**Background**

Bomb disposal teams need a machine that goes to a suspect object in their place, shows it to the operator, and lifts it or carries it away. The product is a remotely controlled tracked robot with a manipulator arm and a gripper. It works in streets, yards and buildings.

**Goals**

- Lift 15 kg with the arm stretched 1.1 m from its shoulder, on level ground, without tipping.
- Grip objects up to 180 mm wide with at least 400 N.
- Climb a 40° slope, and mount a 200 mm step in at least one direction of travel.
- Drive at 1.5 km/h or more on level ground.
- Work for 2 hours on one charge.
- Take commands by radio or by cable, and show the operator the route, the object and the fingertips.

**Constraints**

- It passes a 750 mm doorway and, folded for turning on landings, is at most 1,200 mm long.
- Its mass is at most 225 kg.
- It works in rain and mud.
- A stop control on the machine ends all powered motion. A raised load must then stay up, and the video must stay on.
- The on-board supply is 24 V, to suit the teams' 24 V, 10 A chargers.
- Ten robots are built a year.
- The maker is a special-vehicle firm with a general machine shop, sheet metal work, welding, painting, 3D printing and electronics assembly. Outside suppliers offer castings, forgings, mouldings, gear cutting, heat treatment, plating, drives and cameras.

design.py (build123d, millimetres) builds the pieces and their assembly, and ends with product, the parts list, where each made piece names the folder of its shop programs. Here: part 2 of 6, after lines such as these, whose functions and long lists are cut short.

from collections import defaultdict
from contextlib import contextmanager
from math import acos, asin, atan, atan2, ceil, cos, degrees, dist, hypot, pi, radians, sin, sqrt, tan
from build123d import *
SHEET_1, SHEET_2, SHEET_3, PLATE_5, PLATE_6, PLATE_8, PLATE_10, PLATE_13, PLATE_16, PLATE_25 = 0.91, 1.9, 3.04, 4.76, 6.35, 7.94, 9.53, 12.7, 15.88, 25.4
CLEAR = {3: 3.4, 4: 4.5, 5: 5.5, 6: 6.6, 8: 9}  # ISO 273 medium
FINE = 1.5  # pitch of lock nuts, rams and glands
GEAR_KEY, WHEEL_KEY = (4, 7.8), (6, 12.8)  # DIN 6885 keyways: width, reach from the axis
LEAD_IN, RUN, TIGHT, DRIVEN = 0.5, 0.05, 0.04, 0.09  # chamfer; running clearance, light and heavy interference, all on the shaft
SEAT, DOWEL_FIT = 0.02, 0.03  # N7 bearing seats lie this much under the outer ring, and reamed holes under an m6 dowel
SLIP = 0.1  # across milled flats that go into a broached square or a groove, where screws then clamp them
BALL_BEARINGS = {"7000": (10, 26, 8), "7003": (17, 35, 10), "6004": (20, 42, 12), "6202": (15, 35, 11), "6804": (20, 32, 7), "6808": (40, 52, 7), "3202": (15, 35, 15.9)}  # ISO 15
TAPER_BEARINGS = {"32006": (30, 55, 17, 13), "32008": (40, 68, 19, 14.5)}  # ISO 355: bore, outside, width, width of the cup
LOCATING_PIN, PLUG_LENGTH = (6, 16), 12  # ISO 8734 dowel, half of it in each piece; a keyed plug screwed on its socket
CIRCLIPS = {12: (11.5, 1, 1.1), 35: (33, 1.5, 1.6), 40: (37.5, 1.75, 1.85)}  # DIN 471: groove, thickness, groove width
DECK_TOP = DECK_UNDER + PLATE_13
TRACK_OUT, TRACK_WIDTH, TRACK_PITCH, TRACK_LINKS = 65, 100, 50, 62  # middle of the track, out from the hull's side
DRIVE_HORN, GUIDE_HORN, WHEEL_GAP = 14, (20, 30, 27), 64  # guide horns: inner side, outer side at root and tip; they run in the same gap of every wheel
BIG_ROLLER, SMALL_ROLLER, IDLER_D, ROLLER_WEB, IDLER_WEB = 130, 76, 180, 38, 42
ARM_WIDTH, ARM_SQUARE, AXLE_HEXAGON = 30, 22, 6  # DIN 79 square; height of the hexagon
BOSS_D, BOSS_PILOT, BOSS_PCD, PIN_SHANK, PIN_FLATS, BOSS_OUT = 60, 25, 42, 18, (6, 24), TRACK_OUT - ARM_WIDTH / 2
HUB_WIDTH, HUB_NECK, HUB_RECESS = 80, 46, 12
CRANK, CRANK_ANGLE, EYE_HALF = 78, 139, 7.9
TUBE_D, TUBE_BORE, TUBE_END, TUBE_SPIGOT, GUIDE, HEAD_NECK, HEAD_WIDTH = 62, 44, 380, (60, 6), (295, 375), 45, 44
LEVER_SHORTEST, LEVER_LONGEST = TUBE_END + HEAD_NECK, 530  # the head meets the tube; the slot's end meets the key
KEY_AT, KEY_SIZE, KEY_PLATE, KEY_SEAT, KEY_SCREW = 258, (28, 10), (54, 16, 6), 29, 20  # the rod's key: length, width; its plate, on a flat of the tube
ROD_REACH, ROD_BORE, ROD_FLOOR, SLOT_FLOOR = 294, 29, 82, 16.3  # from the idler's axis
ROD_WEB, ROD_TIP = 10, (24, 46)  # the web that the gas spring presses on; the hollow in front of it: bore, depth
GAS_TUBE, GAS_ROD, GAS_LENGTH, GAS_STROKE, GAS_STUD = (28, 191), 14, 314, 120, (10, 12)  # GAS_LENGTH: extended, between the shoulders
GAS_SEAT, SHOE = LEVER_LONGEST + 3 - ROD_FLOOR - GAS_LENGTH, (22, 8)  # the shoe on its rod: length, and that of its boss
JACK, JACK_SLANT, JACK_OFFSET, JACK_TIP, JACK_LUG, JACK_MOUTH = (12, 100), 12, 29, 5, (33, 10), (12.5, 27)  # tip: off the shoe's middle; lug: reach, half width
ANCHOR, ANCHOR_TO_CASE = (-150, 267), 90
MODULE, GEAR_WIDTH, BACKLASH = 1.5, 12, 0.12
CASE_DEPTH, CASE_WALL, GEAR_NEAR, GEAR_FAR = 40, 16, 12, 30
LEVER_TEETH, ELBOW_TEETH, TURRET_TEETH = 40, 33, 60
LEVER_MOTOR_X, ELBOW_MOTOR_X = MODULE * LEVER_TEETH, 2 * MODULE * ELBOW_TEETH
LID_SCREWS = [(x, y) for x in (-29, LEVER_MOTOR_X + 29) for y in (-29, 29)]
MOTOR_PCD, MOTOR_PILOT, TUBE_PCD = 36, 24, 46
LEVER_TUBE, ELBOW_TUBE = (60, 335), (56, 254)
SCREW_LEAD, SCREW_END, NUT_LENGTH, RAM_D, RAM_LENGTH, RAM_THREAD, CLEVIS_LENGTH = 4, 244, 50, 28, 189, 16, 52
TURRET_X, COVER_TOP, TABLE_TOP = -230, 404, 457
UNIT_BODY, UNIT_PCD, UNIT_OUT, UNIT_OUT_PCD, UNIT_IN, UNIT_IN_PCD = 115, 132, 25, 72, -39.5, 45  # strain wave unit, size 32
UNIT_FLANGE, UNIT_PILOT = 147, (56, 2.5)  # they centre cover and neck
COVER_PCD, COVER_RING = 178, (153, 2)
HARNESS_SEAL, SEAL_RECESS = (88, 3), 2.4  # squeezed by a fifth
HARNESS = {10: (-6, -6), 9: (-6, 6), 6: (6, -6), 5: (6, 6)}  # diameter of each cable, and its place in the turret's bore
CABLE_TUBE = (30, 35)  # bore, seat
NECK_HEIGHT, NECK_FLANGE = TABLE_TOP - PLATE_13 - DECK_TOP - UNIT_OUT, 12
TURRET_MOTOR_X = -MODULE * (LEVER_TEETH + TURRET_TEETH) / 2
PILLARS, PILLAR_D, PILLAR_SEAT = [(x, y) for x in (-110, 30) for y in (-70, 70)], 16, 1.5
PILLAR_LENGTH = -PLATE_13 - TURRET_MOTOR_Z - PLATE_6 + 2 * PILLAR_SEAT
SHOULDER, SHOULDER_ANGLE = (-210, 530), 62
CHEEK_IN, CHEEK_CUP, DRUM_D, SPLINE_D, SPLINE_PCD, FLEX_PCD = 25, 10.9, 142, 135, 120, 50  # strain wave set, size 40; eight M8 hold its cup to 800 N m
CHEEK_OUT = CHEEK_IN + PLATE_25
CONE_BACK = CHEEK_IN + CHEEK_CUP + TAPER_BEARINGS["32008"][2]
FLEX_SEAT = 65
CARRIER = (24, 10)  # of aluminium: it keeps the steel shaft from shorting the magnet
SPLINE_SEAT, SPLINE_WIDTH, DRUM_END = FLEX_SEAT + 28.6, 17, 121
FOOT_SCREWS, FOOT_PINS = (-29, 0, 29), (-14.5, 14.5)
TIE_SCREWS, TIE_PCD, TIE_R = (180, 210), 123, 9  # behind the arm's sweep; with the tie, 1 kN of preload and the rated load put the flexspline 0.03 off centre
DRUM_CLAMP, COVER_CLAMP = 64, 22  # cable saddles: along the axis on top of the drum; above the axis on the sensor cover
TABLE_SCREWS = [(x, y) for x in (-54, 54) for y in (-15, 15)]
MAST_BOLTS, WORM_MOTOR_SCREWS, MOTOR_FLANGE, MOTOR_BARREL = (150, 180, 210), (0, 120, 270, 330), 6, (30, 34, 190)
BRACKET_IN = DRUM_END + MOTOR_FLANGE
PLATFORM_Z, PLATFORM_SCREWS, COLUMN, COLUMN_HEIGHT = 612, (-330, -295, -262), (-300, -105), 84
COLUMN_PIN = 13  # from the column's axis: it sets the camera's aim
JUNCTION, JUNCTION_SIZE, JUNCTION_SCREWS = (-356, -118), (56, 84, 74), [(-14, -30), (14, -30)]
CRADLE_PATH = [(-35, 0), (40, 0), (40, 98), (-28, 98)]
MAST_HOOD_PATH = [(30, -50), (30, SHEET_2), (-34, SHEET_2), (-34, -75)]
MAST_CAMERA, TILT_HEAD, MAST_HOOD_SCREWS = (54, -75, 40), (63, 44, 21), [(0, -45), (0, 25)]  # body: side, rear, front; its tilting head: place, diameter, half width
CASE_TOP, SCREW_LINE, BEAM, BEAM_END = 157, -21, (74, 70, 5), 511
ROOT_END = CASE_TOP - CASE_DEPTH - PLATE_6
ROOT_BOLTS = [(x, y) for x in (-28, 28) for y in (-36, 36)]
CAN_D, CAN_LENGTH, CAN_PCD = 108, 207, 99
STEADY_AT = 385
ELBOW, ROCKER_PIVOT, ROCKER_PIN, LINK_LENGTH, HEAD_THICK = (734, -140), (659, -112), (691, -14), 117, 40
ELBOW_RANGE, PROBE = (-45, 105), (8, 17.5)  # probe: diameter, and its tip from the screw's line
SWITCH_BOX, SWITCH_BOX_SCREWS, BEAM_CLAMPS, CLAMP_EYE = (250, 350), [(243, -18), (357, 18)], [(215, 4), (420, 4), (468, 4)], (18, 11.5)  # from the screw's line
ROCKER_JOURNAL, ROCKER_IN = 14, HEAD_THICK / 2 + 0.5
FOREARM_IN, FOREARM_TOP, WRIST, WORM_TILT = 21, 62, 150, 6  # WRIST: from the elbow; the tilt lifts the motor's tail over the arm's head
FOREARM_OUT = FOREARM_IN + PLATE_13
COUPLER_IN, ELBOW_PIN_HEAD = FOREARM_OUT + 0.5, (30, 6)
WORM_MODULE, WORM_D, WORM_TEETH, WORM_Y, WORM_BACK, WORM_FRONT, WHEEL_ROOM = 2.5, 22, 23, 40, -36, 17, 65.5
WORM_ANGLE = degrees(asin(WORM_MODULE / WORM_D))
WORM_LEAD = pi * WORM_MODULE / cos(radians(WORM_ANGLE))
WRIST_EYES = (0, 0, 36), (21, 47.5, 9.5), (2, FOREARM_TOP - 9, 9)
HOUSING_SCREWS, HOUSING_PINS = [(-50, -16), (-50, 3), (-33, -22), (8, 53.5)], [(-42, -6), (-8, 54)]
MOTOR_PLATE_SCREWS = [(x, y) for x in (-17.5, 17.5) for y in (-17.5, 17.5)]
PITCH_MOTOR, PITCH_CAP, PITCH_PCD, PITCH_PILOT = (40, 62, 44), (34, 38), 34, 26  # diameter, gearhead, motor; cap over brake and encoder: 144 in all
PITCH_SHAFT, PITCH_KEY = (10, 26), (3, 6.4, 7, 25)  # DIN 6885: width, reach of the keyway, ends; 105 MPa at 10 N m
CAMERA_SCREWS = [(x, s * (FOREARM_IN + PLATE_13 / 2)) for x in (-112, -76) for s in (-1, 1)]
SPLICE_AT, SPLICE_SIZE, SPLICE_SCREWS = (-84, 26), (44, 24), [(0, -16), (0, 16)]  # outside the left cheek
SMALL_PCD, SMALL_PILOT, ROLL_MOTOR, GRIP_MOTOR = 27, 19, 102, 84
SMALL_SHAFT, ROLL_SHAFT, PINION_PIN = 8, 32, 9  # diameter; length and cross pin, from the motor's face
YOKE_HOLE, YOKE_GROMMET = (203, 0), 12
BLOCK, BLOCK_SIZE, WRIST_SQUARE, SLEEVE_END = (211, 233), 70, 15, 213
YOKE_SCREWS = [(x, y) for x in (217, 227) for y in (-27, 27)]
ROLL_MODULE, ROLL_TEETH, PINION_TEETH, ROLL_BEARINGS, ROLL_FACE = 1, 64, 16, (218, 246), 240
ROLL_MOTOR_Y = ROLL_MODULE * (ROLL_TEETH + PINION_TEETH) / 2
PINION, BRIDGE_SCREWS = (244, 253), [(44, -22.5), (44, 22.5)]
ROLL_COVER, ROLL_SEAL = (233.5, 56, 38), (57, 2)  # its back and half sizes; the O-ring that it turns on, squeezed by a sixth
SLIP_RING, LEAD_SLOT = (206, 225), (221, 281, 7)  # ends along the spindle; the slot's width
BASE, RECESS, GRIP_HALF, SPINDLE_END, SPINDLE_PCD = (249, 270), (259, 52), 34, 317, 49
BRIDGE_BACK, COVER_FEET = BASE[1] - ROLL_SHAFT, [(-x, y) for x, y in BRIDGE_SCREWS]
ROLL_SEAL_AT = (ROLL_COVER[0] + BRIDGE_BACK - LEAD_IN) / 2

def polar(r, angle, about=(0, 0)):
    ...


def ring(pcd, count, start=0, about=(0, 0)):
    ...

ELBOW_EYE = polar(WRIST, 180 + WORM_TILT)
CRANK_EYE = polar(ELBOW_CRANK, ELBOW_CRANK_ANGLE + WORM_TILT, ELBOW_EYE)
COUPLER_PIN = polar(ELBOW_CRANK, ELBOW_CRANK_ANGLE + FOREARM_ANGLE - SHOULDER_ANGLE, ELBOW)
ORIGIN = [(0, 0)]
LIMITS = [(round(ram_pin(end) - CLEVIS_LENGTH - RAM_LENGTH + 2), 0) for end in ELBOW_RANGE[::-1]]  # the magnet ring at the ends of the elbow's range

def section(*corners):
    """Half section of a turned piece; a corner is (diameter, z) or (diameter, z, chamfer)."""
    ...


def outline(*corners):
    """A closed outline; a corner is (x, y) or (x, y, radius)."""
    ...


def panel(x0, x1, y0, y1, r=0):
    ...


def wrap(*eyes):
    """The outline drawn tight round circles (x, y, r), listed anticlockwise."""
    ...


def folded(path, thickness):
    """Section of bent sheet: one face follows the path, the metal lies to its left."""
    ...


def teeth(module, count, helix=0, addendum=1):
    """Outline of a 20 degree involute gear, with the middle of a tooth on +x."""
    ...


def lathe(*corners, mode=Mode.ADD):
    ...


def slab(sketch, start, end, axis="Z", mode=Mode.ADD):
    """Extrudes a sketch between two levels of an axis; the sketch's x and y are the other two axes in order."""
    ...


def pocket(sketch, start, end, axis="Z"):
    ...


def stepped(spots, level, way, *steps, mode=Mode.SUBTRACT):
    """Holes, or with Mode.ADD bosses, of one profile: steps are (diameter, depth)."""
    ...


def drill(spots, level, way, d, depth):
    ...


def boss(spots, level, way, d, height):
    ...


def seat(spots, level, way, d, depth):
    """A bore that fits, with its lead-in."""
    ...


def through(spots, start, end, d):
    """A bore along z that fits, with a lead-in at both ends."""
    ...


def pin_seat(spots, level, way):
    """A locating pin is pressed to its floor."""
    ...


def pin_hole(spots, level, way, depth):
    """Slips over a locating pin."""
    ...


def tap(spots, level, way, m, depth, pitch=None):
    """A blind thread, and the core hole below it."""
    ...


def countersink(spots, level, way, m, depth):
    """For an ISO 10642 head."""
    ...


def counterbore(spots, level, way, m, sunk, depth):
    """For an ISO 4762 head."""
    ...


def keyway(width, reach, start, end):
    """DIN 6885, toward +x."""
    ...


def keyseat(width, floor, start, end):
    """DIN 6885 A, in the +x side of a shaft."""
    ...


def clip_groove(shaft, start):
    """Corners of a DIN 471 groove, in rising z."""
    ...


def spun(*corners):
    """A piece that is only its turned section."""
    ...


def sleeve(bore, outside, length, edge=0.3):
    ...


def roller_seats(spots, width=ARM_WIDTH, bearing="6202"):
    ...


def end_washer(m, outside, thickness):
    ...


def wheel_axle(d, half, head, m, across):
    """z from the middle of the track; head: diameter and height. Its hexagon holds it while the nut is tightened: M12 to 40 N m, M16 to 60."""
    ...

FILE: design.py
def make_roller_axle():
    return wheel_axle(15, ROLLER_WEB, (28, 8), 12, 22)


def wheel_disc(d, bore, nose, web, rim):
    """One of a pair; z from the middle of the track. nose: where the hub meets the bearing."""
    lathe((bore + 0.02, nose, LEAD_IN), (bore + 6, nose, 0.3), (bore + 6, nose + 2), (bore + 20, WHEEL_GAP / 2), (d, WHEEL_GAP / 2, 1), (d, TRACK_WIDTH / 2 - 1, 1), (d - 2 * rim, TRACK_WIDTH / 2 - 1, 1), (d - 2 * rim, web), (bore + 0.02, web, LEAD_IN))


def make_small_roller():
    with BuildPart() as disc:
        wheel_disc(SMALL_ROLLER, 15, ARM_WIDTH / 2, ROLLER_WEB, 8)
    return disc.part


def make_large_roller():
    with BuildPart() as disc:
        wheel_disc(BIG_ROLLER, 15, ARM_WIDTH / 2, ROLLER_WEB, 8)
        drill(ring(76, 5), ROLLER_WEB, "-Z", 25, 10)
    return disc.part


def make_idler_wheel():
    with BuildPart() as disc:
        wheel_disc(IDLER_D, 20, HEAD_WIDTH / 2, IDLER_WEB, 8)
        drill(ring(110, 6, 10), IDLER_WEB, "-Z", 38, 10)
    return disc.part


def make_idler_axle():
    return wheel_axle(20, IDLER_WEB, (46, 10), 16, 36)


# ================================================================ idler lever: x along it
BUSH_FLANGE = HUB_WIDTH / 2 - HUB_RECESS + 3
AXLE_END, SENSOR_BORE = TRACK_OUT + BUSH_FLANGE + 3.5, 50
JACK_LINE = Location((*polar(JACK_OFFSET, JACK_SLANT - 90), 0), JACK_SLANT)  # x runs along the screw, from beside the pivot
JACK_REACH = (GAS_SEAT - SHOE[0] + JACK_TIP * tan(radians(JACK_SLANT)) - JACK_LINE.position.X) / cos(radians(JACK_SLANT))


def make_lever_axle():
    d, clip = 35 - RUN, TRACK_OUT + BUSH_FLANGE + 0.2
    with BuildPart() as axle:
        low, high = clip_groove(35, clip)
        lathe((8.5, -9), (BOSS_PILOT - 0.02, -9, LEAD_IN), (BOSS_PILOT - 0.02, 0), (BOSS_D, 0, LEAD_IN), (BOSS_D, 23, 1), (50, 23), (50, TRACK_OUT - BUSH_FLANGE - 0.2, LEAD_IN), (d, TRACK_OUT - BUSH_FLANGE - 0.2),
              (d, low[1]), low, high, (d, high[1]), (d, AXLE_END, LEAD_IN), (22, AXLE_END, LEAD_IN), (22, AXLE_END - SENSOR_BORE), (8.5, AXLE_END - SENSOR_BORE))
        tap(ring(BOSS_PCD, 4, 45), 0, "+Z", 8, 18)
    return axle.part


def make_lever_hub():
    half, (reach, lug), floor = HUB_WIDTH / 2, JACK_LUG, HUB_NECK - TUBE_SPIGOT[1]
    neck = (HUB_NECK - 3, -35, 3), (HUB_NECK - 3, 35, 3)
    body = wrap((0, 0, 38), *neck)
    crank = (body + wrap((0, 20, 10), neck[1], (*polar(CRANK, CRANK_ANGLE), 15))).face()
    throat = crank.vertices().sort_by_distance((-34, 18, 0))[0]  # clears the clevis when the lever stands upright
    jack = (body + outline((-reach, -lug, 2), (0, -lug + 2), (0, 20), (-reach, 20)).moved(JACK_LINE)).face()
    root = jack.vertices().sort_by_distance((JACK_LINE * Pos(-reach, lug)).position)[0]
    with BuildPart() as hub:
        slab(body, -half, half)
        slab(crank.fillet_2d(7, [throat]), -EYE_HALF, EYE_HALF)
        slab(jack.fillet_2d(7, [root]), -lug, lug)
        for level, way in ((half, "-Z"), (-half, "+Z")):
            seat(ORIGIN, level, way, 60, HUB_RECESS)
        drill(ORIGIN, half, "-Z", 41, HUB_WIDTH)
        seat([polar(CRANK, CRANK_ANGLE)], EYE_HALF, "-Z", 14, 2 * EYE_HALF)
        seat(ORIGIN, HUB_NECK, "-X", *TUBE_SPIGOT)
        with Locations(JACK_LINE):
            stepped(ORIGIN, -reach, "+X", (JACK_MOUTH[0], 0), JACK_MOUTH, (JACK[0], JACK_MOUTH[1]), (JACK[0], reach + floor))
        drill([(16, 14)], floor, "-X", 8, 12)  # with the cross hole it drains the tube and lets it breathe
        drill([(floor - 8, 14)], 40, "-Y", 4, 24)
    return hub.part


def make_lever_cap():
    """Closes the hub and carries the angle sensor's magnet."""
    with BuildPart() as cap:
        lathe((0, -2), (6, -2), (6, -5), (60 + DRIVEN, -5, LEAD_IN), (60 + DRIVEN, 0), (63, 0), (63, 1.5, LEAD_IN), (54, 1.5), (50, 0), (0, 0))
    return cap.part


def key_tongue(start, end, play=0):
    """The key's outline, drawn out over its places from start to end."""
    reach, r = (KEY_SIZE[0] - KEY_SIZE[1]) / 2, KEY_SIZE[1] / 2 + play
    return wrap((0, start - reach, r), (0, end + reach, r))


def make_lever_tube():
    """z along the lever, from the pivot; its mouth is flared for the jack screw."""
    (spigot, deep), flat_half = TUBE_SPIGOT, KEY_PLATE[0] / 2 + 1
    with BuildPart() as tube:
        lathe((TUBE_BORE, HUB_NECK + 24), (spigot - 4, HUB_NECK - deep + 0.5), (spigot - 0.1, HUB_NECK - deep + 0.5, LEAD_IN), (spigot - 0.1, HUB_NECK), (66, HUB_NECK), (66, 130), (TUBE_D, 136), (TUBE_D, TUBE_END, 1.5),
              (48, TUBE_END, LEAD_IN), (48, GUIDE[1]), (46, GUIDE[1]), (46, GUIDE[0]), (TUBE_BORE, GUIDE[0]))
        pocket(panel(-TUBE_D, TUBE_D, KEY_AT - flat_half, KEY_AT + flat_half), -TUBE_D, -KEY_SEAT, "Y")
        pocket(key_tongue(KEY_AT, KEY_AT, RUN / 2), -KEY_SEAT, 0, "Y")
        drill([(0, KEY_AT + s * KEY_SCREW) for s in (-1, 1)], -KEY_SEAT, "+Y", 5, KEY_SEAT)
    return tube.part


def make_rod_key():
    """Its tongue fills a window of the tube and runs in the rod's slot; y along the lever, z outward from the tube's flat."""
    long, wide, thick = KEY_PLATE
    with BuildPart() as key:
        slab(panel(-wide / 2, wide / 2, -long / 2, long / 2, 6), 0, thick)
        slab(key_tongue(0, 0), SLOT_FLOOR + 0.2 - KEY_SEAT, 0)
        drill([(0, s * KEY_SCREW) for s in (-1, 1)], thick, "-Z", CLEAR[5], thick)
    return key.part


def make_tension_rod():
    """z along the lever, from the idler's axis; the gas spring's tube lies in its bore, screwed into the web."""
    web, (hollow, deep), play = ROD_WEB - ROD_FLOOR, ROD_TIP, 0.1
    with BuildPart() as rod:
        lathe((hollow, web), (GAS_STUD[0], web), (GAS_STUD[0], -ROD_FLOOR), (ROD_BORE, -ROD_FLOOR), (ROD_BORE, -ROD_REACH, LEAD_IN), (40 - RUN, -ROD_REACH, 1), (40 - RUN, -HEAD_NECK, LEAD_IN),
              (34 + DRIVEN, -HEAD_NECK), (34 + DRIVEN, web + deep, 1), (hollow, web + deep))
        pocket(key_tongue(KEY_AT - LEVER_LONGEST + play, KEY_AT - LEVER_SHORTEST + 1, play), -20, -SLOT_FLOOR, "Y")
    return rod.part


def make_spring_shoe():
    """Screwed on the gas spring's rod; z from that shoulder. Its cone lies square to the jack screw."""
    d, (length, neck) = TUBE_BORE - 0.4, SHOE
    with BuildPart() as shoe:
        lathe((0, -length), (d, d / 2 * tan(radians(JACK_SLANT)) - length), (d, -neck, LEAD_IN), (22, -neck), (22, 0, LEAD_IN), (0, 0))
        tap(ORIGIN, 0, "-Z", GAS_STUD[0], GAS_STUD[1] + 3)
    return shoe.part


def make_idler_head():
    with BuildPart() as head:
        slab(wrap((0, 0, 28), (3 - HEAD_NECK, 22, 3), (3 - HEAD_NECK, -22, 3)), -HEAD_WIDTH / 2, HEAD_WIDTH / 2)
        roller_seats(ORIGIN, HEAD_WIDTH, "6004")
        seat(ORIGIN, -HEAD_NECK, "+X", 34, 20)
    return head.part


# ================================================================ screw actuators: z along the screw, from the gear case's top face
def gear_case_bores(motor_x, pocket_r):
    pocket(wrap((0, 0, pocket_r), (motor_x, 0, pocket_r)), -CASE_DEPTH, -CASE_WALL)
    seat(ORIGIN, 0, "-Z", BALL_BEARINGS["3202"][1], GEAR_NEAR)
    drill(ORIGIN, 0, "-Z", 28, CASE_WALL)
    seat([(motor_x, 0)], 0, "-Z", MOTOR_PILOT, CASE_WALL)
    counterbore(ring(TUBE_PCD, 4, 45), -CASE_WALL, "+Z", 5, 5.5, CASE_WALL)
    counterbore(ring(MOTOR_PCD, 4, 45, (motor_x, 0)), -CASE_WALL, "+Z", 4, 6, CASE_WALL)


def make_actuator_case():
    with BuildPart() as case:
        slab(panel(-38, LEVER_MOTOR_X + 38, -38, 38, 8), -CASE_DEPTH, 0)
        gear_case_bores(LEVER_MOTOR_X, 33)
        tap(LID_SCREWS, -CASE_DEPTH, "+Z", 5, 13)
    return case.part


def make_actuator_lid():
    with BuildPart() as lid:
        slab(panel(-38, LEVER_MOTOR_X + 38, -38, 38, 8), -CASE_DEPTH - 8, -CASE_DEPTH)
        slab(wrap((0, -ANCHOR_TO_CASE, 19), (19, -CASE_DEPTH - 8, 0), (-19, -CASE_DEPTH - 8, 0)), -ARM_WIDTH / 2, ARM_WIDTH / 2, "Y")
        seat([(0, -ANCHOR_TO_CASE)], ARM_WIDTH / 2, "-Y", 24, ARM_WIDTH)
        drill(LID_SCREWS, -CASE_DEPTH, "-Z", CLEAR[5], 8)
    return lid.part


def screw_tube(d, length, nose, probes=()):
    proud = BALL_BEARINGS["3202"][2] - GEAR_NEAR
    with BuildPart() as tube:
        lathe((35, 0, LEAD_IN), (d, 0, LEAD_IN), (d, length - nose), (44, length), (36, length, LEAD_IN), (36, length - 5), (34, length - 5), (34, length - 30), (32, length - 30), (32, proud), (35, proud))
        tap(ring(TUBE_PCD, 4, 45), 0, "+Z", 5, 11)
        for at in probes:
            drill([(0, at)], -d / 2, "+Y", PROBE[0] + 0.5, d / 2 - PROBE[1] + 0.3)
    return tube.part


def make_actuator_tube():
    return screw_tube(*LEVER_TUBE, 26)


def make_elbow_tube():
    """The ring stays 13 mm clear of the bush; the clevis meets the nose 5 mm past the other end of the stroke."""
    return screw_tube(*ELBOW_TUBE, 6, [x - CASE_TOP for x, _ in LIMITS])


def make_ram():
    """z from the shoulder that the nut bears on; M24 x 1.5 at both ends."""
    d, top = RAM_D - RUN, RAM_LENGTH
    with BuildPart() as ram:
        lathe((18, -RAM_THREAD), (24, -RAM_THREAD, 1), (24, -3), (21.7, -3), (21.7, 0), (d, 0, LEAD_IN), (d, top, LEAD_IN), (21.7, top), (21.7, top + 3), (24, top + 3), (24, top + RAM_THREAD, 1), (18, top + RAM_THREAD))
    return ram.part


def make_clevis():
    gap = EYE_HALF + 0.2
    with BuildPart() as clevis:
        slab(wrap((0, CLEVIS_LENGTH, 16), (-16, 0, 0), (16, 0, 0)), -16, 16, "Y")
        pocket(outline((-gap, 22, 7), (gap, 22, 7), (gap, 70), (-gap, 70)), -16, 16, "X")
        drill([(0, CLEVIS_LENGTH)], 16, "-Y", 12, 32)
        tap(ORIGIN, 0, "+Z", 24, RAM_THREAD + 1, FINE)
    return clevis.part


def clip_pin(d, head, grip):
    """A headed pin for a DIN 471 circlip; z from under the head."""
    low, high = clip_groove(12, grip + 0.2)
    return spun((0, -head[1]), (head[0], -head[1], LEAD_IN), (head[0], 0, 0.3), (d, 0), (d, low[1]), low, high, (d, high[1]), (d, grip + 4, LEAD_IN), (0, grip + 4))


def make_clevis_pin():
    return clip_pin(12 - RUN, (18, 3), 32)


def keyed_gear(count):
    """z from the face of the motor whose shaft it sits on."""
    with BuildPart() as gear:
        slab(teeth(MODULE, count), GEAR_FAR - GEAR_WIDTH, GEAR_FAR)
        lathe((0, GEAR_NEAR), (21, GEAR_NEAR, 0.3), (21, GEAR_FAR - GEAR_WIDTH), (0, GEAR_FAR - GEAR_WIDTH))
        seat(ORIGIN, GEAR_NEAR, "+Z", 12, GEAR_FAR - GEAR_NEAR)
        keyway(*GEAR_KEY, GEAR_NEAR, GEAR_FAR)
    return gear.part


def make_gear_40():
    return keyed_gear(LEVER_TEETH)


def make_gear_33():
    return keyed_gear(ELBOW_TEETH)


def make_idler_gear():
    with BuildPart() as gear:
        slab(teeth(MODULE, ELBOW_TEETH), GEAR_FAR - GEAR_WIDTH, GEAR_FAR)
        lathe((0, CASE_WALL + 0.2), (21, CASE_WALL + 0.2, 0.3), (21, CASE_DEPTH - 0.2, 0.3), (0, CASE_DEPTH - 0.2))
        seat(ORIGIN, CASE_DEPTH - 0.2, "-Z", 12.03, CASE_DEPTH)
    return gear.part


def make_gear_washer():
    return end_washer(5, 20, 4)


# ================================================================ turret: z up from the deck
def make_turret_cover():
    top, groove = COVER_TOP - DECK_TOP, 0.75 * COVER_RING[1]
    with BuildPart() as cover:
        lathe((UNIT_FLANGE + 0.04, groove, LEAD_IN), (COVER_RING[0] + 2 * COVER_RING[1], groove), (COVER_RING[0] + 2 * COVER_RING[1], 0), (194, 0, LEAD_IN), (194, 8, 1), (165, 8), (165, 20), (130, top), (120, top, LEAD_IN), (120, top - 12), (110, top - 12), (110, top - 16), (122, top - 16), (UNIT_FLANGE + 0.04, 18))
        drill(ring(COVER_PCD, 8), 8, "-Z", CLEAR[6], 8)
    return cover.part


def make_turret_neck():
    flange, (pilot, rise) = NECK_HEIGHT - NECK_FLANGE, UNIT_PILOT
    with BuildPart() as neck:
        lathe((50, rise + 0.5), (pilot + 0.02, rise + 0.5), (pilot + 0.02, 0, LEAD_IN), (100, 0, 2), (100, flange - 22), (96, flange - 22), (96, flange), (130, flange, LEAD_IN), (130, NECK_HEIGHT, LEAD_IN),
              (HARNESS_SEAL[0] + 4, NECK_HEIGHT), (HARNESS_SEAL[0] + 4, NECK_HEIGHT - SEAL_RECESS), (50, NECK_HEIGHT - SEAL_RECESS, 2))
        counterbore(ring(UNIT_OUT_PCD, 12, 15), NECK_HEIGHT, "-Z", 5, NECK_HEIGHT - 23, NECK_HEIGHT)
        drill(TABLE_SCREWS, NECK_HEIGHT, "-Z", CLEAR[8], NECK_FLANGE)
    return neck.part


def make_harness_seal():
    """Keeps rain out of the turret's bore. Each cable is laid in through a slit, with its plug on, and stretches its hole by a tenth."""
    with BuildPart() as seal:
        lathe((0, 0), (HARNESS_SEAL[0], 0), HARNESS_SEAL, (0, HARNESS_SEAL[1]))
        for d, (x, y) in HARNESS.items():
            drill([(x, y)], 0, "+Z", 0.9 * d, HARNESS_SEAL[1])
            pocket(panel(*sorted((x, 10 * x)), y - 0.1, y + 0.1), 0, HARNESS_SEAL[1])
    return seal.part


def on_table(row):
    """A row under each shoulder cheek."""
    return [(SHOULDER[0] - TURRET_X + x, s * (CHEEK_IN + PLATE_25 / 2)) for x in row for s in (-1, 1)]


def make_turret_table():
    ahead = SHOULDER[0] - TURRET_X
    with BuildPart() as table:
        slab(outline((-66, -52, 24), (ahead + 44, -52, 4), (ahead + 44, 52, 4), (-66, 52, 24)), 0, PLATE_13)
        pocket(wrap((0, 0, 16), (-24, 0, 16)), 0, PLATE_13)
        countersink(TABLE_SCREWS, PLATE_13, "-Z", 8, PLATE_13)
        countersink(on_table(FOOT_SCREWS), 0, "+Z", 8, PLATE_13)
        pin_seat(on_table(FOOT_PINS), PLATE_13, "-Z")
    return table.part


def make_turret_gear():
    """z from the end of the reducer's input shaft, on which it is centred."""
    with BuildPart() as gear:
        slab(teeth(MODULE, TURRET_TEETH), 3 - GEAR_WIDTH, 3)
        seat(ORIGIN, 3, "-Z", 54, 3)
        drill(ORIGIN, 0, "-Z", 36, GEAR_WIDTH)
        drill(ring(UNIT_IN_PCD, 6), 0, "-Z", CLEAR[4], GEAR_WIDTH)
    return gear.part


def make_motor_plate():
    with BuildPart() as plate:
        slab(panel(PILLARS[0][0] - 12, PILLARS[-1][0] + 12, PILLARS[0][1] - 12, PILLARS[-1][1] + 12, 12), 0, PLATE_6)
        seat(PILLARS, PLATE_6, "-Z", PILLAR_D + 0.02, PILLAR_SEAT)
        counterbore(PILLARS, 0, "+Z", 6, 1, PLATE_6)
        drill(ORIGIN, PLATE_6, "-Z", CABLE_TUBE[1], PLATE_6)
        drill([(TURRET_MOTOR_X, 0)], PLATE_6, "-Z", MOTOR_PILOT, PLATE_6)
        drill(ring(MOTOR_PCD, 4, 45, (TURRET_MOTOR_X, 0)), PLATE_6, "-Z", CLEAR[4], PLATE_6)
    return plate.part


def make_pillar():
    return sleeve(CLEAR[6], PILLAR_D, PILLAR_LENGTH)


def make_cable_tube():
    """Lines the reducer's spinning bore."""
    bore, size = CABLE_TUBE
    d, (low, high) = size - 0.1, clip_groove(size, -0.2 - CIRCLIPS[size][2])
    return spun((bore, -5, LEAD_IN), (d, -5, LEAD_IN), (d, low[1]), low, high, (d, high[1]), (d, PLATE_6), (40, PLATE_6), (40, PLATE_6 + 3), (34.5, PLATE_6 + 3), (34.5, 96, LEAD_IN), (bore, 96, 1))


# ================================================================ shoulder: z outward along its axis
def make_shoulder_cheek():
    foot = TABLE_TOP - SHOULDER[1]
    with BuildPart() as cheek:
        slab(wrap((0, 0, DRUM_D / 2), (-40, foot + 2, 2), (40, foot + 2, 2)), CHEEK_IN, CHEEK_OUT)
        seat(ORIGIN, CHEEK_OUT, "-Z", 106, 2)
        seat(ORIGIN, CHEEK_OUT - 2, "-Z", TAPER_BEARINGS["32008"][1] - SEAT, PLATE_25 - 2 - CHEEK_CUP)
        seat(ORIGIN, CHEEK_IN, "+Z", 62, 7)
        drill(ORIGIN, CHEEK_OUT, "-Z", 58, PLATE_25)
        drill(ring(SPLINE_PCD, 12, 15), CHEEK_OUT, "-Z", 6, PLATE_25)
        counterbore([polar(s * TIE_PCD / 2, s * a) for a in TIE_SCREWS for s in (-1, 1)], CHEEK_OUT, "-Z", 8, 9, PLATE_25)  # at both edges, so that it serves left and right
        tap([(x, CHEEK_IN + PLATE_25 / 2) for x in FOOT_SCREWS], foot, "+Y", 8, 15)
        pin_hole([(x, CHEEK_IN + PLATE_25 / 2) for x in FOOT_PINS], foot, "+Y", LOCATING_PIN[1] / 2 + 0.5)
    return cheek.part


def make_fork_tie():
    """Faced to the gap between the cheeks, which it keeps from closing and twisting."""
    spots = [polar(TIE_PCD / 2, a) for a in TIE_SCREWS]
    with BuildPart() as tie:
        slab(wrap(*((*spot, TIE_R) for spot in spots)), -CHEEK_IN, CHEEK_IN)
        for level, way in ((CHEEK_IN, "-Z"), (-CHEEK_IN, "+Z")):
            tap(spots, level, way, 8, 21)
    return tie.part


def make_shoulder_shaft():
    end = -CONE_BACK - 11
    with BuildPart() as shaft:
        lathe((0, end + CARRIER[1]), (CARRIER[0], end + CARRIER[1]), (CARRIER[0], end, LEAD_IN), (40, end, 1), (40, -CONE_BACK - 2), (37.6, -CONE_BACK - 2), (37.6, 1 - CONE_BACK), (40, 1 - CONE_BACK, LEAD_IN), (40, CONE_BACK), (64, CONE_BACK, LEAD_IN),
              (64, FLEX_SEAT, LEAD_IN), (32, FLEX_SEAT), (32, FLEX_SEAT + 4, LEAD_IN), (0, FLEX_SEAT + 4))
        drill(ring(FLEX_PCD, 8), FLEX_SEAT, "-Z", 8, FLEX_SEAT - CONE_BACK)
        drill(ORIGIN, 20, "-Y", 12, 40)
    return shaft.part


def make_magnet_carrier():
    (d, length), pocket_d = CARRIER, 6.05
    return spun((0, 0), (d + TIGHT, 0, LEAD_IN), (d + TIGHT, length, 0.3), (pocket_d, length), (pocket_d, length - 3), (0, length - 3))


def make_reducer_drum():
    with BuildPart() as drum:
        lathe((98, CHEEK_OUT - 1.8), (105.96, CHEEK_OUT - 1.8, LEAD_IN), (105.96, CHEEK_OUT), (DRUM_D, CHEEK_OUT, LEAD_IN), (DRUM_D, SPLINE_SEAT + 3, LEAD_IN), (SPLINE_D, SPLINE_SEAT + 3, LEAD_IN), (SPLINE_D, SPLINE_SEAT),
              (106, SPLINE_SEAT), (106, CHEEK_OUT + 6), (98, CHEEK_OUT + 6))
        drill(ring(SPLINE_PCD, 12, 15), SPLINE_SEAT, "-Z", CLEAR[6], SPLINE_SEAT - CHEEK_OUT)
        tap([(0, DRUM_CLAMP)], DRUM_D / 2, "-Y", 4, 7)
    return drum.part


def make_reducer_cover():
    """Its bore lets the wave generator pass, on the motor's shaft."""
    back = SPLINE_SEAT + SPLINE_WIDTH
    with BuildPart() as cover:
        lathe((104, back, LEAD_IN), (SPLINE_D, back), (SPLINE_D, back - 3, LEAD_IN), (DRUM_D, back - 3, LEAD_IN), (DRUM_D, DRUM_END, LEAD_IN), (104, DRUM_END, LEAD_IN))
        counterbore(ring(SPLINE_PCD, 12, 15), DRUM_END, "-Z", 6, 6.5, DRUM_END - back)
        drill([polar(SPLINE_PCD / 2, a) for a in MAST_BOLTS + WORM_MOTOR_SCREWS], DRUM_END, "-Z", 6, DRUM_END - back)
    return cover.part


def make_sensor_cover():
    inside = CONE_BACK + 12
    with BuildPart() as cover:
        lathe((72, CHEEK_OUT - 1.8, LEAD_IN), (105.96, CHEEK_OUT - 1.8, LEAD_IN), (105.96, CHEEK_OUT), (DRUM_D - 2, CHEEK_OUT, LEAD_IN), (DRUM_D - 2, CHEEK_OUT + 6, 1), (100, CHEEK_OUT + 6), (76, inside + 8),
              (22, inside + 8, LEAD_IN), (22, inside), (72, inside))
        drill(ring(SPLINE_PCD, 6, 15), CHEEK_OUT + 6, "-Z", CLEAR[6], 6)
        drill([(0, COVER_CLAMP)], inside + 8, "-Z", 4, 8)
    return cover.part


def make_mast_bracket():
    top = PLATFORM_Z - SHOULDER[1]
    with BuildPart() as bracket:
        slab(outline((-42, -39, 5), (-61, -39, 9), (-71, -5, 60), (-72, 32, 40), (-98, 60, 30), (-162, top - 8, 3), (-162, top), (-42, top)), 0, PLATE_10)
        drill([polar(SPLINE_PCD / 2, a) for a in MAST_BOLTS], PLATE_10, "-Z", CLEAR[6], PLATE_10)
        tap([(x - SHOULDER[0], PLATE_10 / 2) for x in PLATFORM_SCREWS], top, "-Y", 5, 12)
    return bracket.part


def make_mast_platform():
    with BuildPart() as platform:
        slab(outline((-384, -165, 12), (-240, -165, 12), (-240, -76, 12), (-330, -76, 4), (-330, -119, 4), (-384, -119, 4)), 0, PLATE_10)
        countersink([(x, -BRACKET_IN - PLATE_10 / 2) for x in PLATFORM_SCREWS], PLATE_10, "-Z", 5, PLATE_10)
        drill([COLUMN], PLATE_10, "-Z", CLEAR[8], PLATE_10)
        pin_hole([polar(COLUMN_PIN, 90, COLUMN)], PLATE_10, "-Z", PLATE_10)
        drill([(JUNCTION[0] + x, JUNCTION[1] + y) for x, y in JUNCTION_SCREWS], PLATE_10, "-Z", CLEAR[4], PLATE_10)
    return platform.part


def make_mast_column():
    with BuildPart() as column:
        lathe((0, 0), (46, 0, 1), (46, COLUMN_HEIGHT - 14), (40, COLUMN_HEIGHT - 14), (40, COLUMN_HEIGHT, 1), (0, COLUMN_HEIGHT))
        tap(ORIGIN, 0, "+Z", 8, 18)
        tap(ORIGIN, COLUMN_HEIGHT, "-Z", 8, 18)
        for level, way in ((0, "+Z"), (COLUMN_HEIGHT, "-Z")):
            pin_seat([(COLUMN_PIN, 0)], level, way)
    return column.part


def make_camera_cradle():
    """x across the robot, y rearward."""
    with BuildPart() as cradle:
        slab(folded(CRADLE_PATH, SHEET_3), -70, 30, "Y")
        drill(ORIGIN, SHEET_3, "-Z", CLEAR[8], SHEET_3)
        drill([(COLUMN_PIN, 0)], SHEET_3, "-Z", LOCATING_PIN[0] + DOWEL_FIT, SHEET_3)
        drill([(0, -35), (0, -58)], SHEET_3, "-Z", CLEAR[4], SHEET_3)
        drill([(0, -30), (0, 20)], CRADLE_PATH[-1][1], "-Z", CLEAR[4], SHEET_3)
    return cradle.part


def make_mast_hood():
    with BuildPart() as hood:
        slab(folded(MAST_HOOD_PATH, SHEET_2), -88, 92, "Y")
        drill([(x, -y) for x, y in MAST_HOOD_SCREWS], SHEET_2, "-Z", CLEAR[4], SHEET_2)
    return hood.part

# ================================================================ upper arm
def make_arm_root():
    front, back, neck = SCREW_LINE - 43, SCREW_LINE + 43, ROOT_END - 12
    with BuildPart() as root:
        slab(outline((-48, -48, 46), (72, -44, 12), (neck - 6, front, 4), (neck, front), (neck, back), (neck - 6, back, 14), (8, 48, 40), (-48, 48, 46)), 1 - CHEEK_IN, CHEEK_IN - 1)
        slab(panel(neck, ROOT_END, front, back), -46, 46)
        for s in (-1, 1):
            pocket(panel(36, 82, -32, 14, 10), s * 8, s * CHEEK_IN)
        seat(ORIGIN, CHEEK_IN - 1, "-Z", 40.02, 2 * CHEEK_IN)
        drill(ORIGIN, 50, "-Y", 12 - DOWEL_FIT, 100)
        drill([(SCREW_LINE + x, y) for x, y in ROOT_BOLTS], ROOT_END, "-X", CLEAR[8], 12)
    return root.part


def elbow_case_outline():
    return wrap((-37, -38, 8), (ELBOW_MOTOR_X, 0, CAN_D / 2 + 1), (-37, 38, 8))


def make_elbow_case():
    with BuildPart() as case:
        slab(elbow_case_outline(), -CASE_DEPTH, 0)
        gear_case_bores(ELBOW_MOTOR_X, 29)
        drill([(ELBOW_MOTOR_X / 2, 0)], -CASE_WALL, "+Z", 12 - DOWEL_FIT, 12)
        tap(ROOT_BOLTS, -CASE_DEPTH, "+Z", 8, 19)
        drill(ring(CAN_PCD, 4, 45, (ELBOW_MOTOR_X, 0)), 0, "-Z", CLEAR[4], CASE_DEPTH)
    return case.part


def make_elbow_lid():
    with BuildPart() as lid:
        slab(elbow_case_outline(), 0, PLATE_6)
        drill(ROOT_BOLTS, PLATE_6, "-Z", CLEAR[8], PLATE_6)
        drill(ring(CAN_PCD, 4, 45, (ELBOW_MOTOR_X, 0)), PLATE_6, "-Z", CLEAR[4], PLATE_6)
    return lid.part


def make_motor_can():
    with BuildPart() as can:
        lathe((90, 0, LEAD_IN), (CAN_D, 0, 1), (CAN_D, 10), (CAN_D - 3, 10), (CAN_D - 3, 14), (CAN_D, 14), (CAN_D, CAN_LENGTH, 1), (90, CAN_LENGTH, LEAD_IN))
        tap(ring(CAN_PCD, 4, 45), CAN_LENGTH, "-Z", 4, 10)
        tap(ring(CAN_PCD, 4, 45), 0, "+Z", 4, 10)
    return can.part


def make_can_cap():
    with BuildPart() as cap:
        lathe((80, -3), (89.9, -3, LEAD_IN), (89.9, 0), (CAN_D, 0, LEAD_IN), (CAN_D, 8, 1), (72, 8), (72, 40, 3), (52, 40), (52, 66, 2), (12, 66), (12, 58), (44, 58), (44, 32), (64, 32), (64, 2), (80, 2))
        drill(ring(CAN_PCD, 4, 45), 8, "-Z", CLEAR[4], 8)
    return cap.part


def make_arm_beam():
    """Box tube, mitred at 45 degrees where the ram comes out; x along the arm, from the screw's line."""
    deep, wide, wall = BEAM
    with BuildPart() as beam:
        slab(panel(-deep / 2, deep / 2, -wide / 2, wide / 2, wall + 1), CASE_TOP, BEAM_END + deep, "X")
        pocket(panel(wall - deep / 2, deep / 2 - wall, wall - wide / 2, wide / 2 - wall, 1), CASE_TOP, BEAM_END + deep, "X")
        pocket(outline((BEAM_END - deep, deep), (BEAM_END + deep, -deep), (BEAM_END + deep, deep)), -wide, wide)
        for level, way in ((deep / 2, "-Y"), (-deep / 2, "+Y"), (wide / 2, "-Z"), (-wide / 2, "+Z")):
            drill([(STEADY_AT, 0)], level, way, 5, wall)
        drill(BEAM_CLAMPS, wide / 2, "-Z", 4, wall)
        drill(SWITCH_BOX_SCREWS, -wide / 2, "+Z", 4, wall)
        drill(LIMITS, -wide / 2, "+Z", PROBE[0] + 0.5, wall)
        drill([(CASE_TOP + 9, z) for z in (-22, 22)], deep / 2, "-Y", 7, deep)  # rain runs out at either wall, however the arm leans
    return beam.part


def make_arm_head():
    face, (x, y) = SCREW_LINE - BEAM[0] / 2, ELBOW
    with BuildPart() as head:
        slab(outline((462, face), (466, face - 18, 6), (593, -130, 40), (690, -138, 30), (x - 16, y - 26, 22), (x + 26, y - 26, 24), (x + 26, y + 22, 24), (675, -86, 30), (575, -84, 12), (543, face)), -HEAD_THICK / 2, HEAD_THICK / 2)
        seat([ELBOW], HEAD_THICK / 2, "-Z", 24, HEAD_THICK)
        through([ROCKER_PIVOT], -HEAD_THICK / 2, HEAD_THICK / 2, ROCKER_JOURNAL + 2)
    return head.part


def make_elbow_link():
    with BuildPart() as link:
        slab(wrap((0, 0, 14), (LINK_LENGTH - 30, -2, 17), (LINK_LENGTH, 0, 14)), -EYE_HALF, EYE_HALF)
        boss([(LINK_LENGTH, 0)], HEAD_THICK / 2, "-Z", 24, HEAD_THICK)
        seat(ORIGIN, EYE_HALF, "-Z", 14, 2 * EYE_HALF)
        through([(LINK_LENGTH, 0)], -HEAD_THICK / 2, HEAD_THICK / 2, ROCKER_JOURNAL + 2)
    return link.part


def make_rocker():
    length = dist(ROCKER_PIVOT, ROCKER_PIN)
    with BuildPart() as rocker:
        slab(wrap((0, 0, 14), (length, 0, 15)), 0, PLATE_13)
        through([(0, 0), (length, 0)], 0, PLATE_13, 12 - DOWEL_FIT)
    return rocker.part


def make_coupler():
    length = dist(ROCKER_PIN, COUPLER_PIN)
    with BuildPart() as coupler:
        slab(outline((-16, -15, 14), (30, -14, 30), (42, -48, 16), (length + 15, -20, 16), (length + 15, 14, 14), (length - 58, 26, 40), (36, 8, 30), (-16, 17, 14)), 0, PLATE_8)
        drill([(0, 0), (length, 0)], PLATE_8, "-Z", 14, PLATE_8)
    return coupler.part


def double_ended(*half):
    """A pin that is the same on both sides of z = 0."""
    return spun(*((c[0], -c[1], *c[2:]) for c in half[::-1]), *half)


def make_rocker_pin():
    """Both rockers are pressed on against its shoulders; the couplers turn on its ends."""
    clip = COUPLER_IN + PLATE_8 + 0.2
    low, high = clip_groove(12, clip)
    return double_ended((ROCKER_JOURNAL - RUN, ROCKER_IN, 0.3), (12, ROCKER_IN), (12, ROCKER_IN + PLATE_13), (12 - RUN, ROCKER_IN + PLATE_13), (12 - RUN, low[1]), low, high, (12 - RUN, high[1]), (12 - RUN, clip + 4, LEAD_IN), (0, clip + 4))


def make_rocker_axle():
    """Its shoulders keep the rockers 0.5 off the arm's head."""
    return double_ended((ROCKER_JOURNAL - RUN, ROCKER_IN, 0.3), (12, ROCKER_IN), (12, ROCKER_IN + PLATE_13, LEAD_IN), (0, ROCKER_IN + PLATE_13))


def make_elbow_pin():
    """A sliding fit, clamped between the cheeks by its head and a washer, both sunk under the couplers."""
    (head, high), d = ELBOW_PIN_HEAD, 20 - 0.02
    end = FOREARM_OUT - high
    with BuildPart() as pin:
        lathe((0, -FOREARM_OUT), (head, -FOREARM_OUT, LEAD_IN), (head, -end, 0.3), (d, -end), (d, end, 1), (0, end))
        tap(ORIGIN, end, "-Z", 8, 17)
    return pin.part


def make_crank_stud():
    """Pressed into a forearm cheek from inside; z from that face."""
    clip = COUPLER_IN - FOREARM_IN + PLATE_8 + 0.2
    low, high = clip_groove(12, clip)
    return spun((0, 0), (14 + TIGHT, 0, LEAD_IN), (14 + TIGHT, PLATE_13, LEAD_IN), (12 - RUN, PLATE_13), (12 - RUN, low[1]), low, high, (12 - RUN, high[1]), (12 - RUN, clip + 4, LEAD_IN), (0, clip + 4))


# ================================================================ forearm and wrist
def forearm_cheek(hand):
    """hand: 1 for the right cheek, -1 for the left."""
    inside, outside = hand * FOREARM_IN, hand * FOREARM_OUT
    outward, inward = ("+Z", "-Z")[::hand]
    with BuildPart() as cheek:
        slab(wrap((*CRANK_EYE, 14), (*ELBOW_EYE, 24), *WRIST_EYES, (-120, FOREARM_TOP - 10, 10)), inside, outside)
        seat([ELBOW_EYE], inside, outward, 20, PLATE_13)
        drill([ELBOW_EYE], outside, inward, ELBOW_PIN_HEAD[0] + 0.5, ELBOW_PIN_HEAD[1])
        pin_hole(HOUSING_PINS, inside, outward, PLATE_13)
        seat([CRANK_EYE], inside, outward, 14, PLATE_13)
        seat(ORIGIN, inside, outward, BALL_BEARINGS["6804"][1] - SEAT, BALL_BEARINGS["6804"][2])
        drill(ORIGIN, inside, outward, 27, PLATE_13)
        countersink(HOUSING_SCREWS, outside, inward, 5, PLATE_13)
        tap([(x, z) for x, z in CAMERA_SCREWS if z * hand > 0], FOREARM_TOP, "-Y", 4, 9)
        if hand < 0:
            tap([(SPLICE_AT[0] + x, SPLICE_AT[1] + y) for x, y in SPLICE_SCREWS], outside, inward, 4, 8)
    return cheek.part


def make_right_forearm_cheek():
    return forearm_cheek(1)


def make_left_forearm_cheek():
    return forearm_cheek(-1)


def make_worm_housing():
    (_, large, wide), small, deep = BALL_BEARINGS["7003"], BALL_BEARINGS["7000"][1] - SEAT, WORM_FRONT - WORM_BACK
    with BuildPart() as housing:
        slab(wrap((-55, -24, 4), *WRIST_EYES, (-55, FOREARM_TOP - 4, 4)), -FOREARM_IN, FOREARM_IN)
        pocket(outline((-64, 16), (WORM_BACK - 15, 16), (WORM_BACK - 15, 9, 7), (WORM_BACK, 9, 7), (WORM_BACK, 64), (-64, 64)), -FOREARM_IN, FOREARM_IN)
        drill(ORIGIN, FOREARM_IN, "-Z", WHEEL_ROOM, 2 * FOREARM_IN)
        seat([(WORM_Y, 0)], WORM_BACK, "+X", large - SEAT, wide + 0.5)
        stepped([(WORM_Y, 0)], WORM_BACK, "+X", (28, 0), (28, deep), (small, deep), (small, deep + 8), (20, deep + 8), (20, deep + 9))
        tap([(WORM_Y + y, z) for y, z in MOTOR_PLATE_SCREWS], WORM_BACK, "+X", 3, 7)
        for level, way in ((FOREARM_IN, "-Z"), (-FOREARM_IN, "+Z")):
            tap(HOUSING_SCREWS, level, way, 5, 9)
            pin_seat(HOUSING_PINS, level, way)
    return housing.part


def make_worm_motor_plate():
    """It centres the motor, and presses on the outer ring of the worm's rear bearing."""
    with BuildPart() as plate:
        slab(panel(-21.5, 21.5, -20.7, 20.7, 2), 0, PLATE_6)
        seat(ORIGIN, 0, "+Z", PITCH_PILOT, 2.5)
        drill(ORIGIN, PLATE_6, "-Z", 24, PLATE_6)
        drill(MOTOR_PLATE_SCREWS, PLATE_6, "-Z", CLEAR[3], PLATE_6)
        countersink(ring(PITCH_PCD, 4, 45), PLATE_6, "-Z", 4, PLATE_6)
    return plate.part


WORM_ROOT, WORM_TIP, WORM_HALF = WORM_D - 2.5 * WORM_MODULE, WORM_D + 2 * WORM_MODULE, 14
WORM_GROOVE, WHEEL_HALF = 1.76, 9  # the groove's width at the root, with backlash


WORM_BORE = WORM_BACK - PLATE_6 + PITCH_SHAFT[1] + 0.5  # its floor


def worm_blank():
    bore, (journal, _, wide) = PITCH_SHAFT[0], BALL_BEARINGS["7003"]
    collar = WORM_BACK + wide
    return spun((0, WORM_BORE), (bore, WORM_BORE), (bore, WORM_BACK, 0.3), (journal, WORM_BACK, LEAD_IN), (journal, collar), (21, collar), (21, collar + 2), (15.5, collar + 2), (15.5, -WORM_HALF),
                (WORM_TIP, -WORM_HALF, 2), (WORM_TIP, WORM_HALF, 2), (14, WORM_HALF), (14, WORM_FRONT, 0.3), (10, WORM_FRONT), (10, WORM_FRONT + 8, LEAD_IN), (0, WORM_FRONT + 8))


def make_worm():
    """Single start, right hand, case-hardened and ground; z from the wheel's middle."""
    flank = (WORM_TIP + 1 - WORM_ROOT) / 2 * tan(radians(20))
    groove = section((WORM_ROOT, -WORM_GROOVE / 2), (WORM_TIP + 1, -WORM_GROOVE / 2 - flank), (WORM_TIP + 1, WORM_GROOVE / 2 + flank), (WORM_ROOT, WORM_GROOVE / 2))
    turn = Solid.sweep(groove, Wire([Edge.make_helix(WORM_LEAD, WORM_LEAD, WORM_D / 2)]), is_frenet=True)
    blank = worm_blank()
    with BuildPart() as worm:
        add(blank)
        for k in range(-3, 3):
            add(turn.moved(Pos(0, 0, k * WORM_LEAD)), mode=Mode.SUBTRACT)
        keyway(*PITCH_KEY[:2], WORM_BACK, WORM_BORE)
    return worm.part


def make_worm_wheel():
    """Its throat wraps the worm, in line contact: 530 MPa at 80 N m to DIN 3996, where aluminium bronze bears 660."""
    pitch = WORM_TEETH * WORM_LEAD / 2 / pi
    twist = degrees(2 * WHEEL_HALF * tan(radians(WORM_ANGLE)) / pitch)
    with BuildPart() as wheel:
        add(Solid.extrude_linear_with_rotation(teeth(WORM_MODULE, WORM_TEETH, WORM_ANGLE, 1.3).moved(Location((0, 0, -WHEEL_HALF), 90 - WORM_TILT + 180 / WORM_TEETH - twist / 2)), (0, 0, -WHEEL_HALF), (0, 0, 2 * WHEEL_HALF), twist))
        Torus(WORM_Y, WORM_Y - pitch - WORM_MODULE, mode=Mode.SUBTRACT)
        lathe((0, -FOREARM_IN), (23.5, -FOREARM_IN, 0.3), (23.5, 1 - FOREARM_IN), (34, 1 - FOREARM_IN, LEAD_IN), (34, FOREARM_IN - 1, LEAD_IN), (23.5, FOREARM_IN - 1), (23.5, FOREARM_IN, 0.3), (0, FOREARM_IN))
        seat(ORIGIN, FOREARM_IN, "-Z", 20, 2 * FOREARM_IN)
        keyway(*WHEEL_KEY, -FOREARM_IN, FOREARM_IN)
    return wheel.part


def make_wrist_shaft():
    shoulder = BLOCK_SIZE / 2
    end, half = shoulder + PLATE_6 - 0.3, (WRIST_SQUARE - SLIP) / 2
    with BuildPart() as shaft:
        lathe((0, -end), (20, -end, LEAD_IN), (20, end, LEAD_IN), (0, end))
        for s in (-1, 1):
            pocket(panel(-11, 11, -11, 11) - panel(-half, half, -half, half), s * shoulder, s * end)
            tap(ORIGIN, s * end, "-Z" if s > 0 else "+Z", 8, 16)
        keyseat(6, 6.5, -16, 16)
    return shaft.part


def make_wrist_yoke():
    with BuildPart() as yoke:
        slab(wrap((WRIST, 0, 22), *((*YOKE_SCREWS[k], 6) for k in (0, 2, 3, 1))), 0, PLATE_6)
        pocket(panel(WRIST - WRIST_SQUARE / 2, WRIST + WRIST_SQUARE / 2, -WRIST_SQUARE / 2, WRIST_SQUARE / 2), 0, PLATE_6)
        drill(YOKE_SCREWS, PLATE_6, "-Z", CLEAR[5], PLATE_6)
        drill([YOKE_HOLE], PLATE_6, "-Z", YOKE_GROMMET, PLATE_6)
    return yoke.part


def make_wrist_block():
    """z along the forearm, x up."""
    half = BLOCK_SIZE / 2
    with BuildPart() as block:
        slab(panel(-half, half, -half, half, 2), *BLOCK)
        seat(ORIGIN, BLOCK[1], "-Z", 60, BLOCK[1] - SLEEVE_END)
        drill(ORIGIN, SLEEVE_END, "-Z", 54, SLEEVE_END - BLOCK[0])
        for level, way in ((half, "-Y"), (-half, "+Y")):
            tap([(y, x) for x, y in YOKE_SCREWS], level, way, 5, 11)
        drill([(0, sum(BLOCK) / 2 + 5)], -half, "+X", 5, 6)
    return block.part


def make_roll_gear():
    """The fixed gear, on the sleeve that holds the roll bearings."""
    (rear, front), (_, outside, width) = ROLL_BEARINGS, BALL_BEARINGS["6808"]
    d, groove = 60 + TIGHT, [ROLL_SEAL_AT + s * 0.65 * ROLL_SEAL[1] for s in (-1, 1)]
    with BuildPart() as gear:
        slab(teeth(ROLL_MODULE, ROLL_TEETH), ROLL_FACE, front + width)
        lathe((0, SLEEVE_END), (d, SLEEVE_END, 1), (d, groove[0]), (ROLL_SEAL[0], groove[0]), (ROLL_SEAL[0], groove[1]), (d, groove[1]), (d, ROLL_FACE), (0, ROLL_FACE))
        drill(ORIGIN, front, "-Z", 48, front)
        seat(ORIGIN, front + width, "-Z", outside - SEAT, width)
        seat(ORIGIN, SLEEVE_END, "+Z", outside - SEAT, rear + width - SLEEVE_END)
        drill([(0, sum(BLOCK) / 2 + 5)], -31, "+X", 5.1, 4)
    return gear.part


def make_roll_cover():
    """With the base and the gripper's plates it shuts the roll gears in."""
    back, high, wide = ROLL_COVER
    with BuildPart() as cover:
        slab(panel(-high, high, -wide, wide, 10), back, BASE[0])
        pocket(panel(-GRIP_HALF - 1, RECESS[1] + 0.5, -GRIP_HALF, GRIP_HALF, 6.5), BRIDGE_BACK, BASE[0])
        seat(ORIGIN, BRIDGE_BACK, "-Z", 60.3, BRIDGE_BACK - back)
        countersink(BRIDGE_SCREWS + COVER_FEET, back, "+Z", 5, BASE[0] - back)
    return cover.part


def make_roll_spindle():
    """The leads of roll motor and camera pass under the bearings in its slot, which is then filled with sealant."""
    low, high = clip_groove(40, ROLL_BEARINGS[0] - CIRCLIPS[40][2])
    collar, tail, face, (start, end, wide) = ROLL_BEARINGS[1] + BALL_BEARINGS["6808"][2], SLEEVE_END + 1, RECESS[0], LEAD_SLOT
    with BuildPart() as spindle:
        lathe((32.4, tail + 3), (33.4, tail + 3), (33.4, tail, 0.3), (40, tail, LEAD_IN), (40, low[1]), low, high, (40, high[1]), (40, collar), (43.6, collar), (43.6, collar + 1), (58, collar + 1, 0.3), (58, face, 0.3), (39.9, face),
              (39.9, BASE[1]), (37, BASE[1] + 2), (37, SPINDLE_END, LEAD_IN), (SMALL_PILOT, SPINDLE_END), (SMALL_PILOT, SPINDLE_END - 5), (32.4, SPINDLE_END - 5))
        pocket(wrap((0, start + wide / 2, wide / 2), (0, end - wide / 2, wide / 2)), 10, 30, "X")
        drill(ring(SPINDLE_PCD, 6, 30), face, "-Z", 4, face - collar - 1)
        countersink(ring(SMALL_PCD, 4), SPINDLE_END, "-Z", 3, 5)
    return spindle.part


def make_roll_pinion():
    with BuildPart() as pinion:
        slab(teeth(ROLL_MODULE, PINION_TEETH), *PINION)
        lathe((0, PINION[1]), (13, PINION[1]), (13, BASE[1] - 3, 0.3), (0, BASE[1] - 3))
        seat(ORIGIN, BASE[1] - 3, "-Z", SMALL_SHAFT, 30)
        drill([(0, BASE[1] - PINION_PIN)], 7, "-X", 3, 14)
    return pinion.part


def make_pinion_bridge():
    """Bears the motor's shaft beyond the pinion, and takes three quarters of the teeth's force off the gearhead."""
    near = ROLL_MODULE * (ROLL_TEETH + 2) / 2 + 0.5
    with BuildPart() as bridge:
        slab(panel(near, RECESS[1], -28, 28, 2), BRIDGE_BACK, RECESS[0])
        pocket(panel(0, 2 * RECESS[1], -17, 17), PINION[0] - 0.5, RECESS[0])
        seat([(ROLL_MOTOR_Y, 0)], PINION[0] - 0.5, "-Z", SMALL_SHAFT + 0.03, 6)
        drill(BRIDGE_SCREWS, RECESS[0], "-Z", 5, RECESS[0] - BRIDGE_BACK)
    return bridge.part
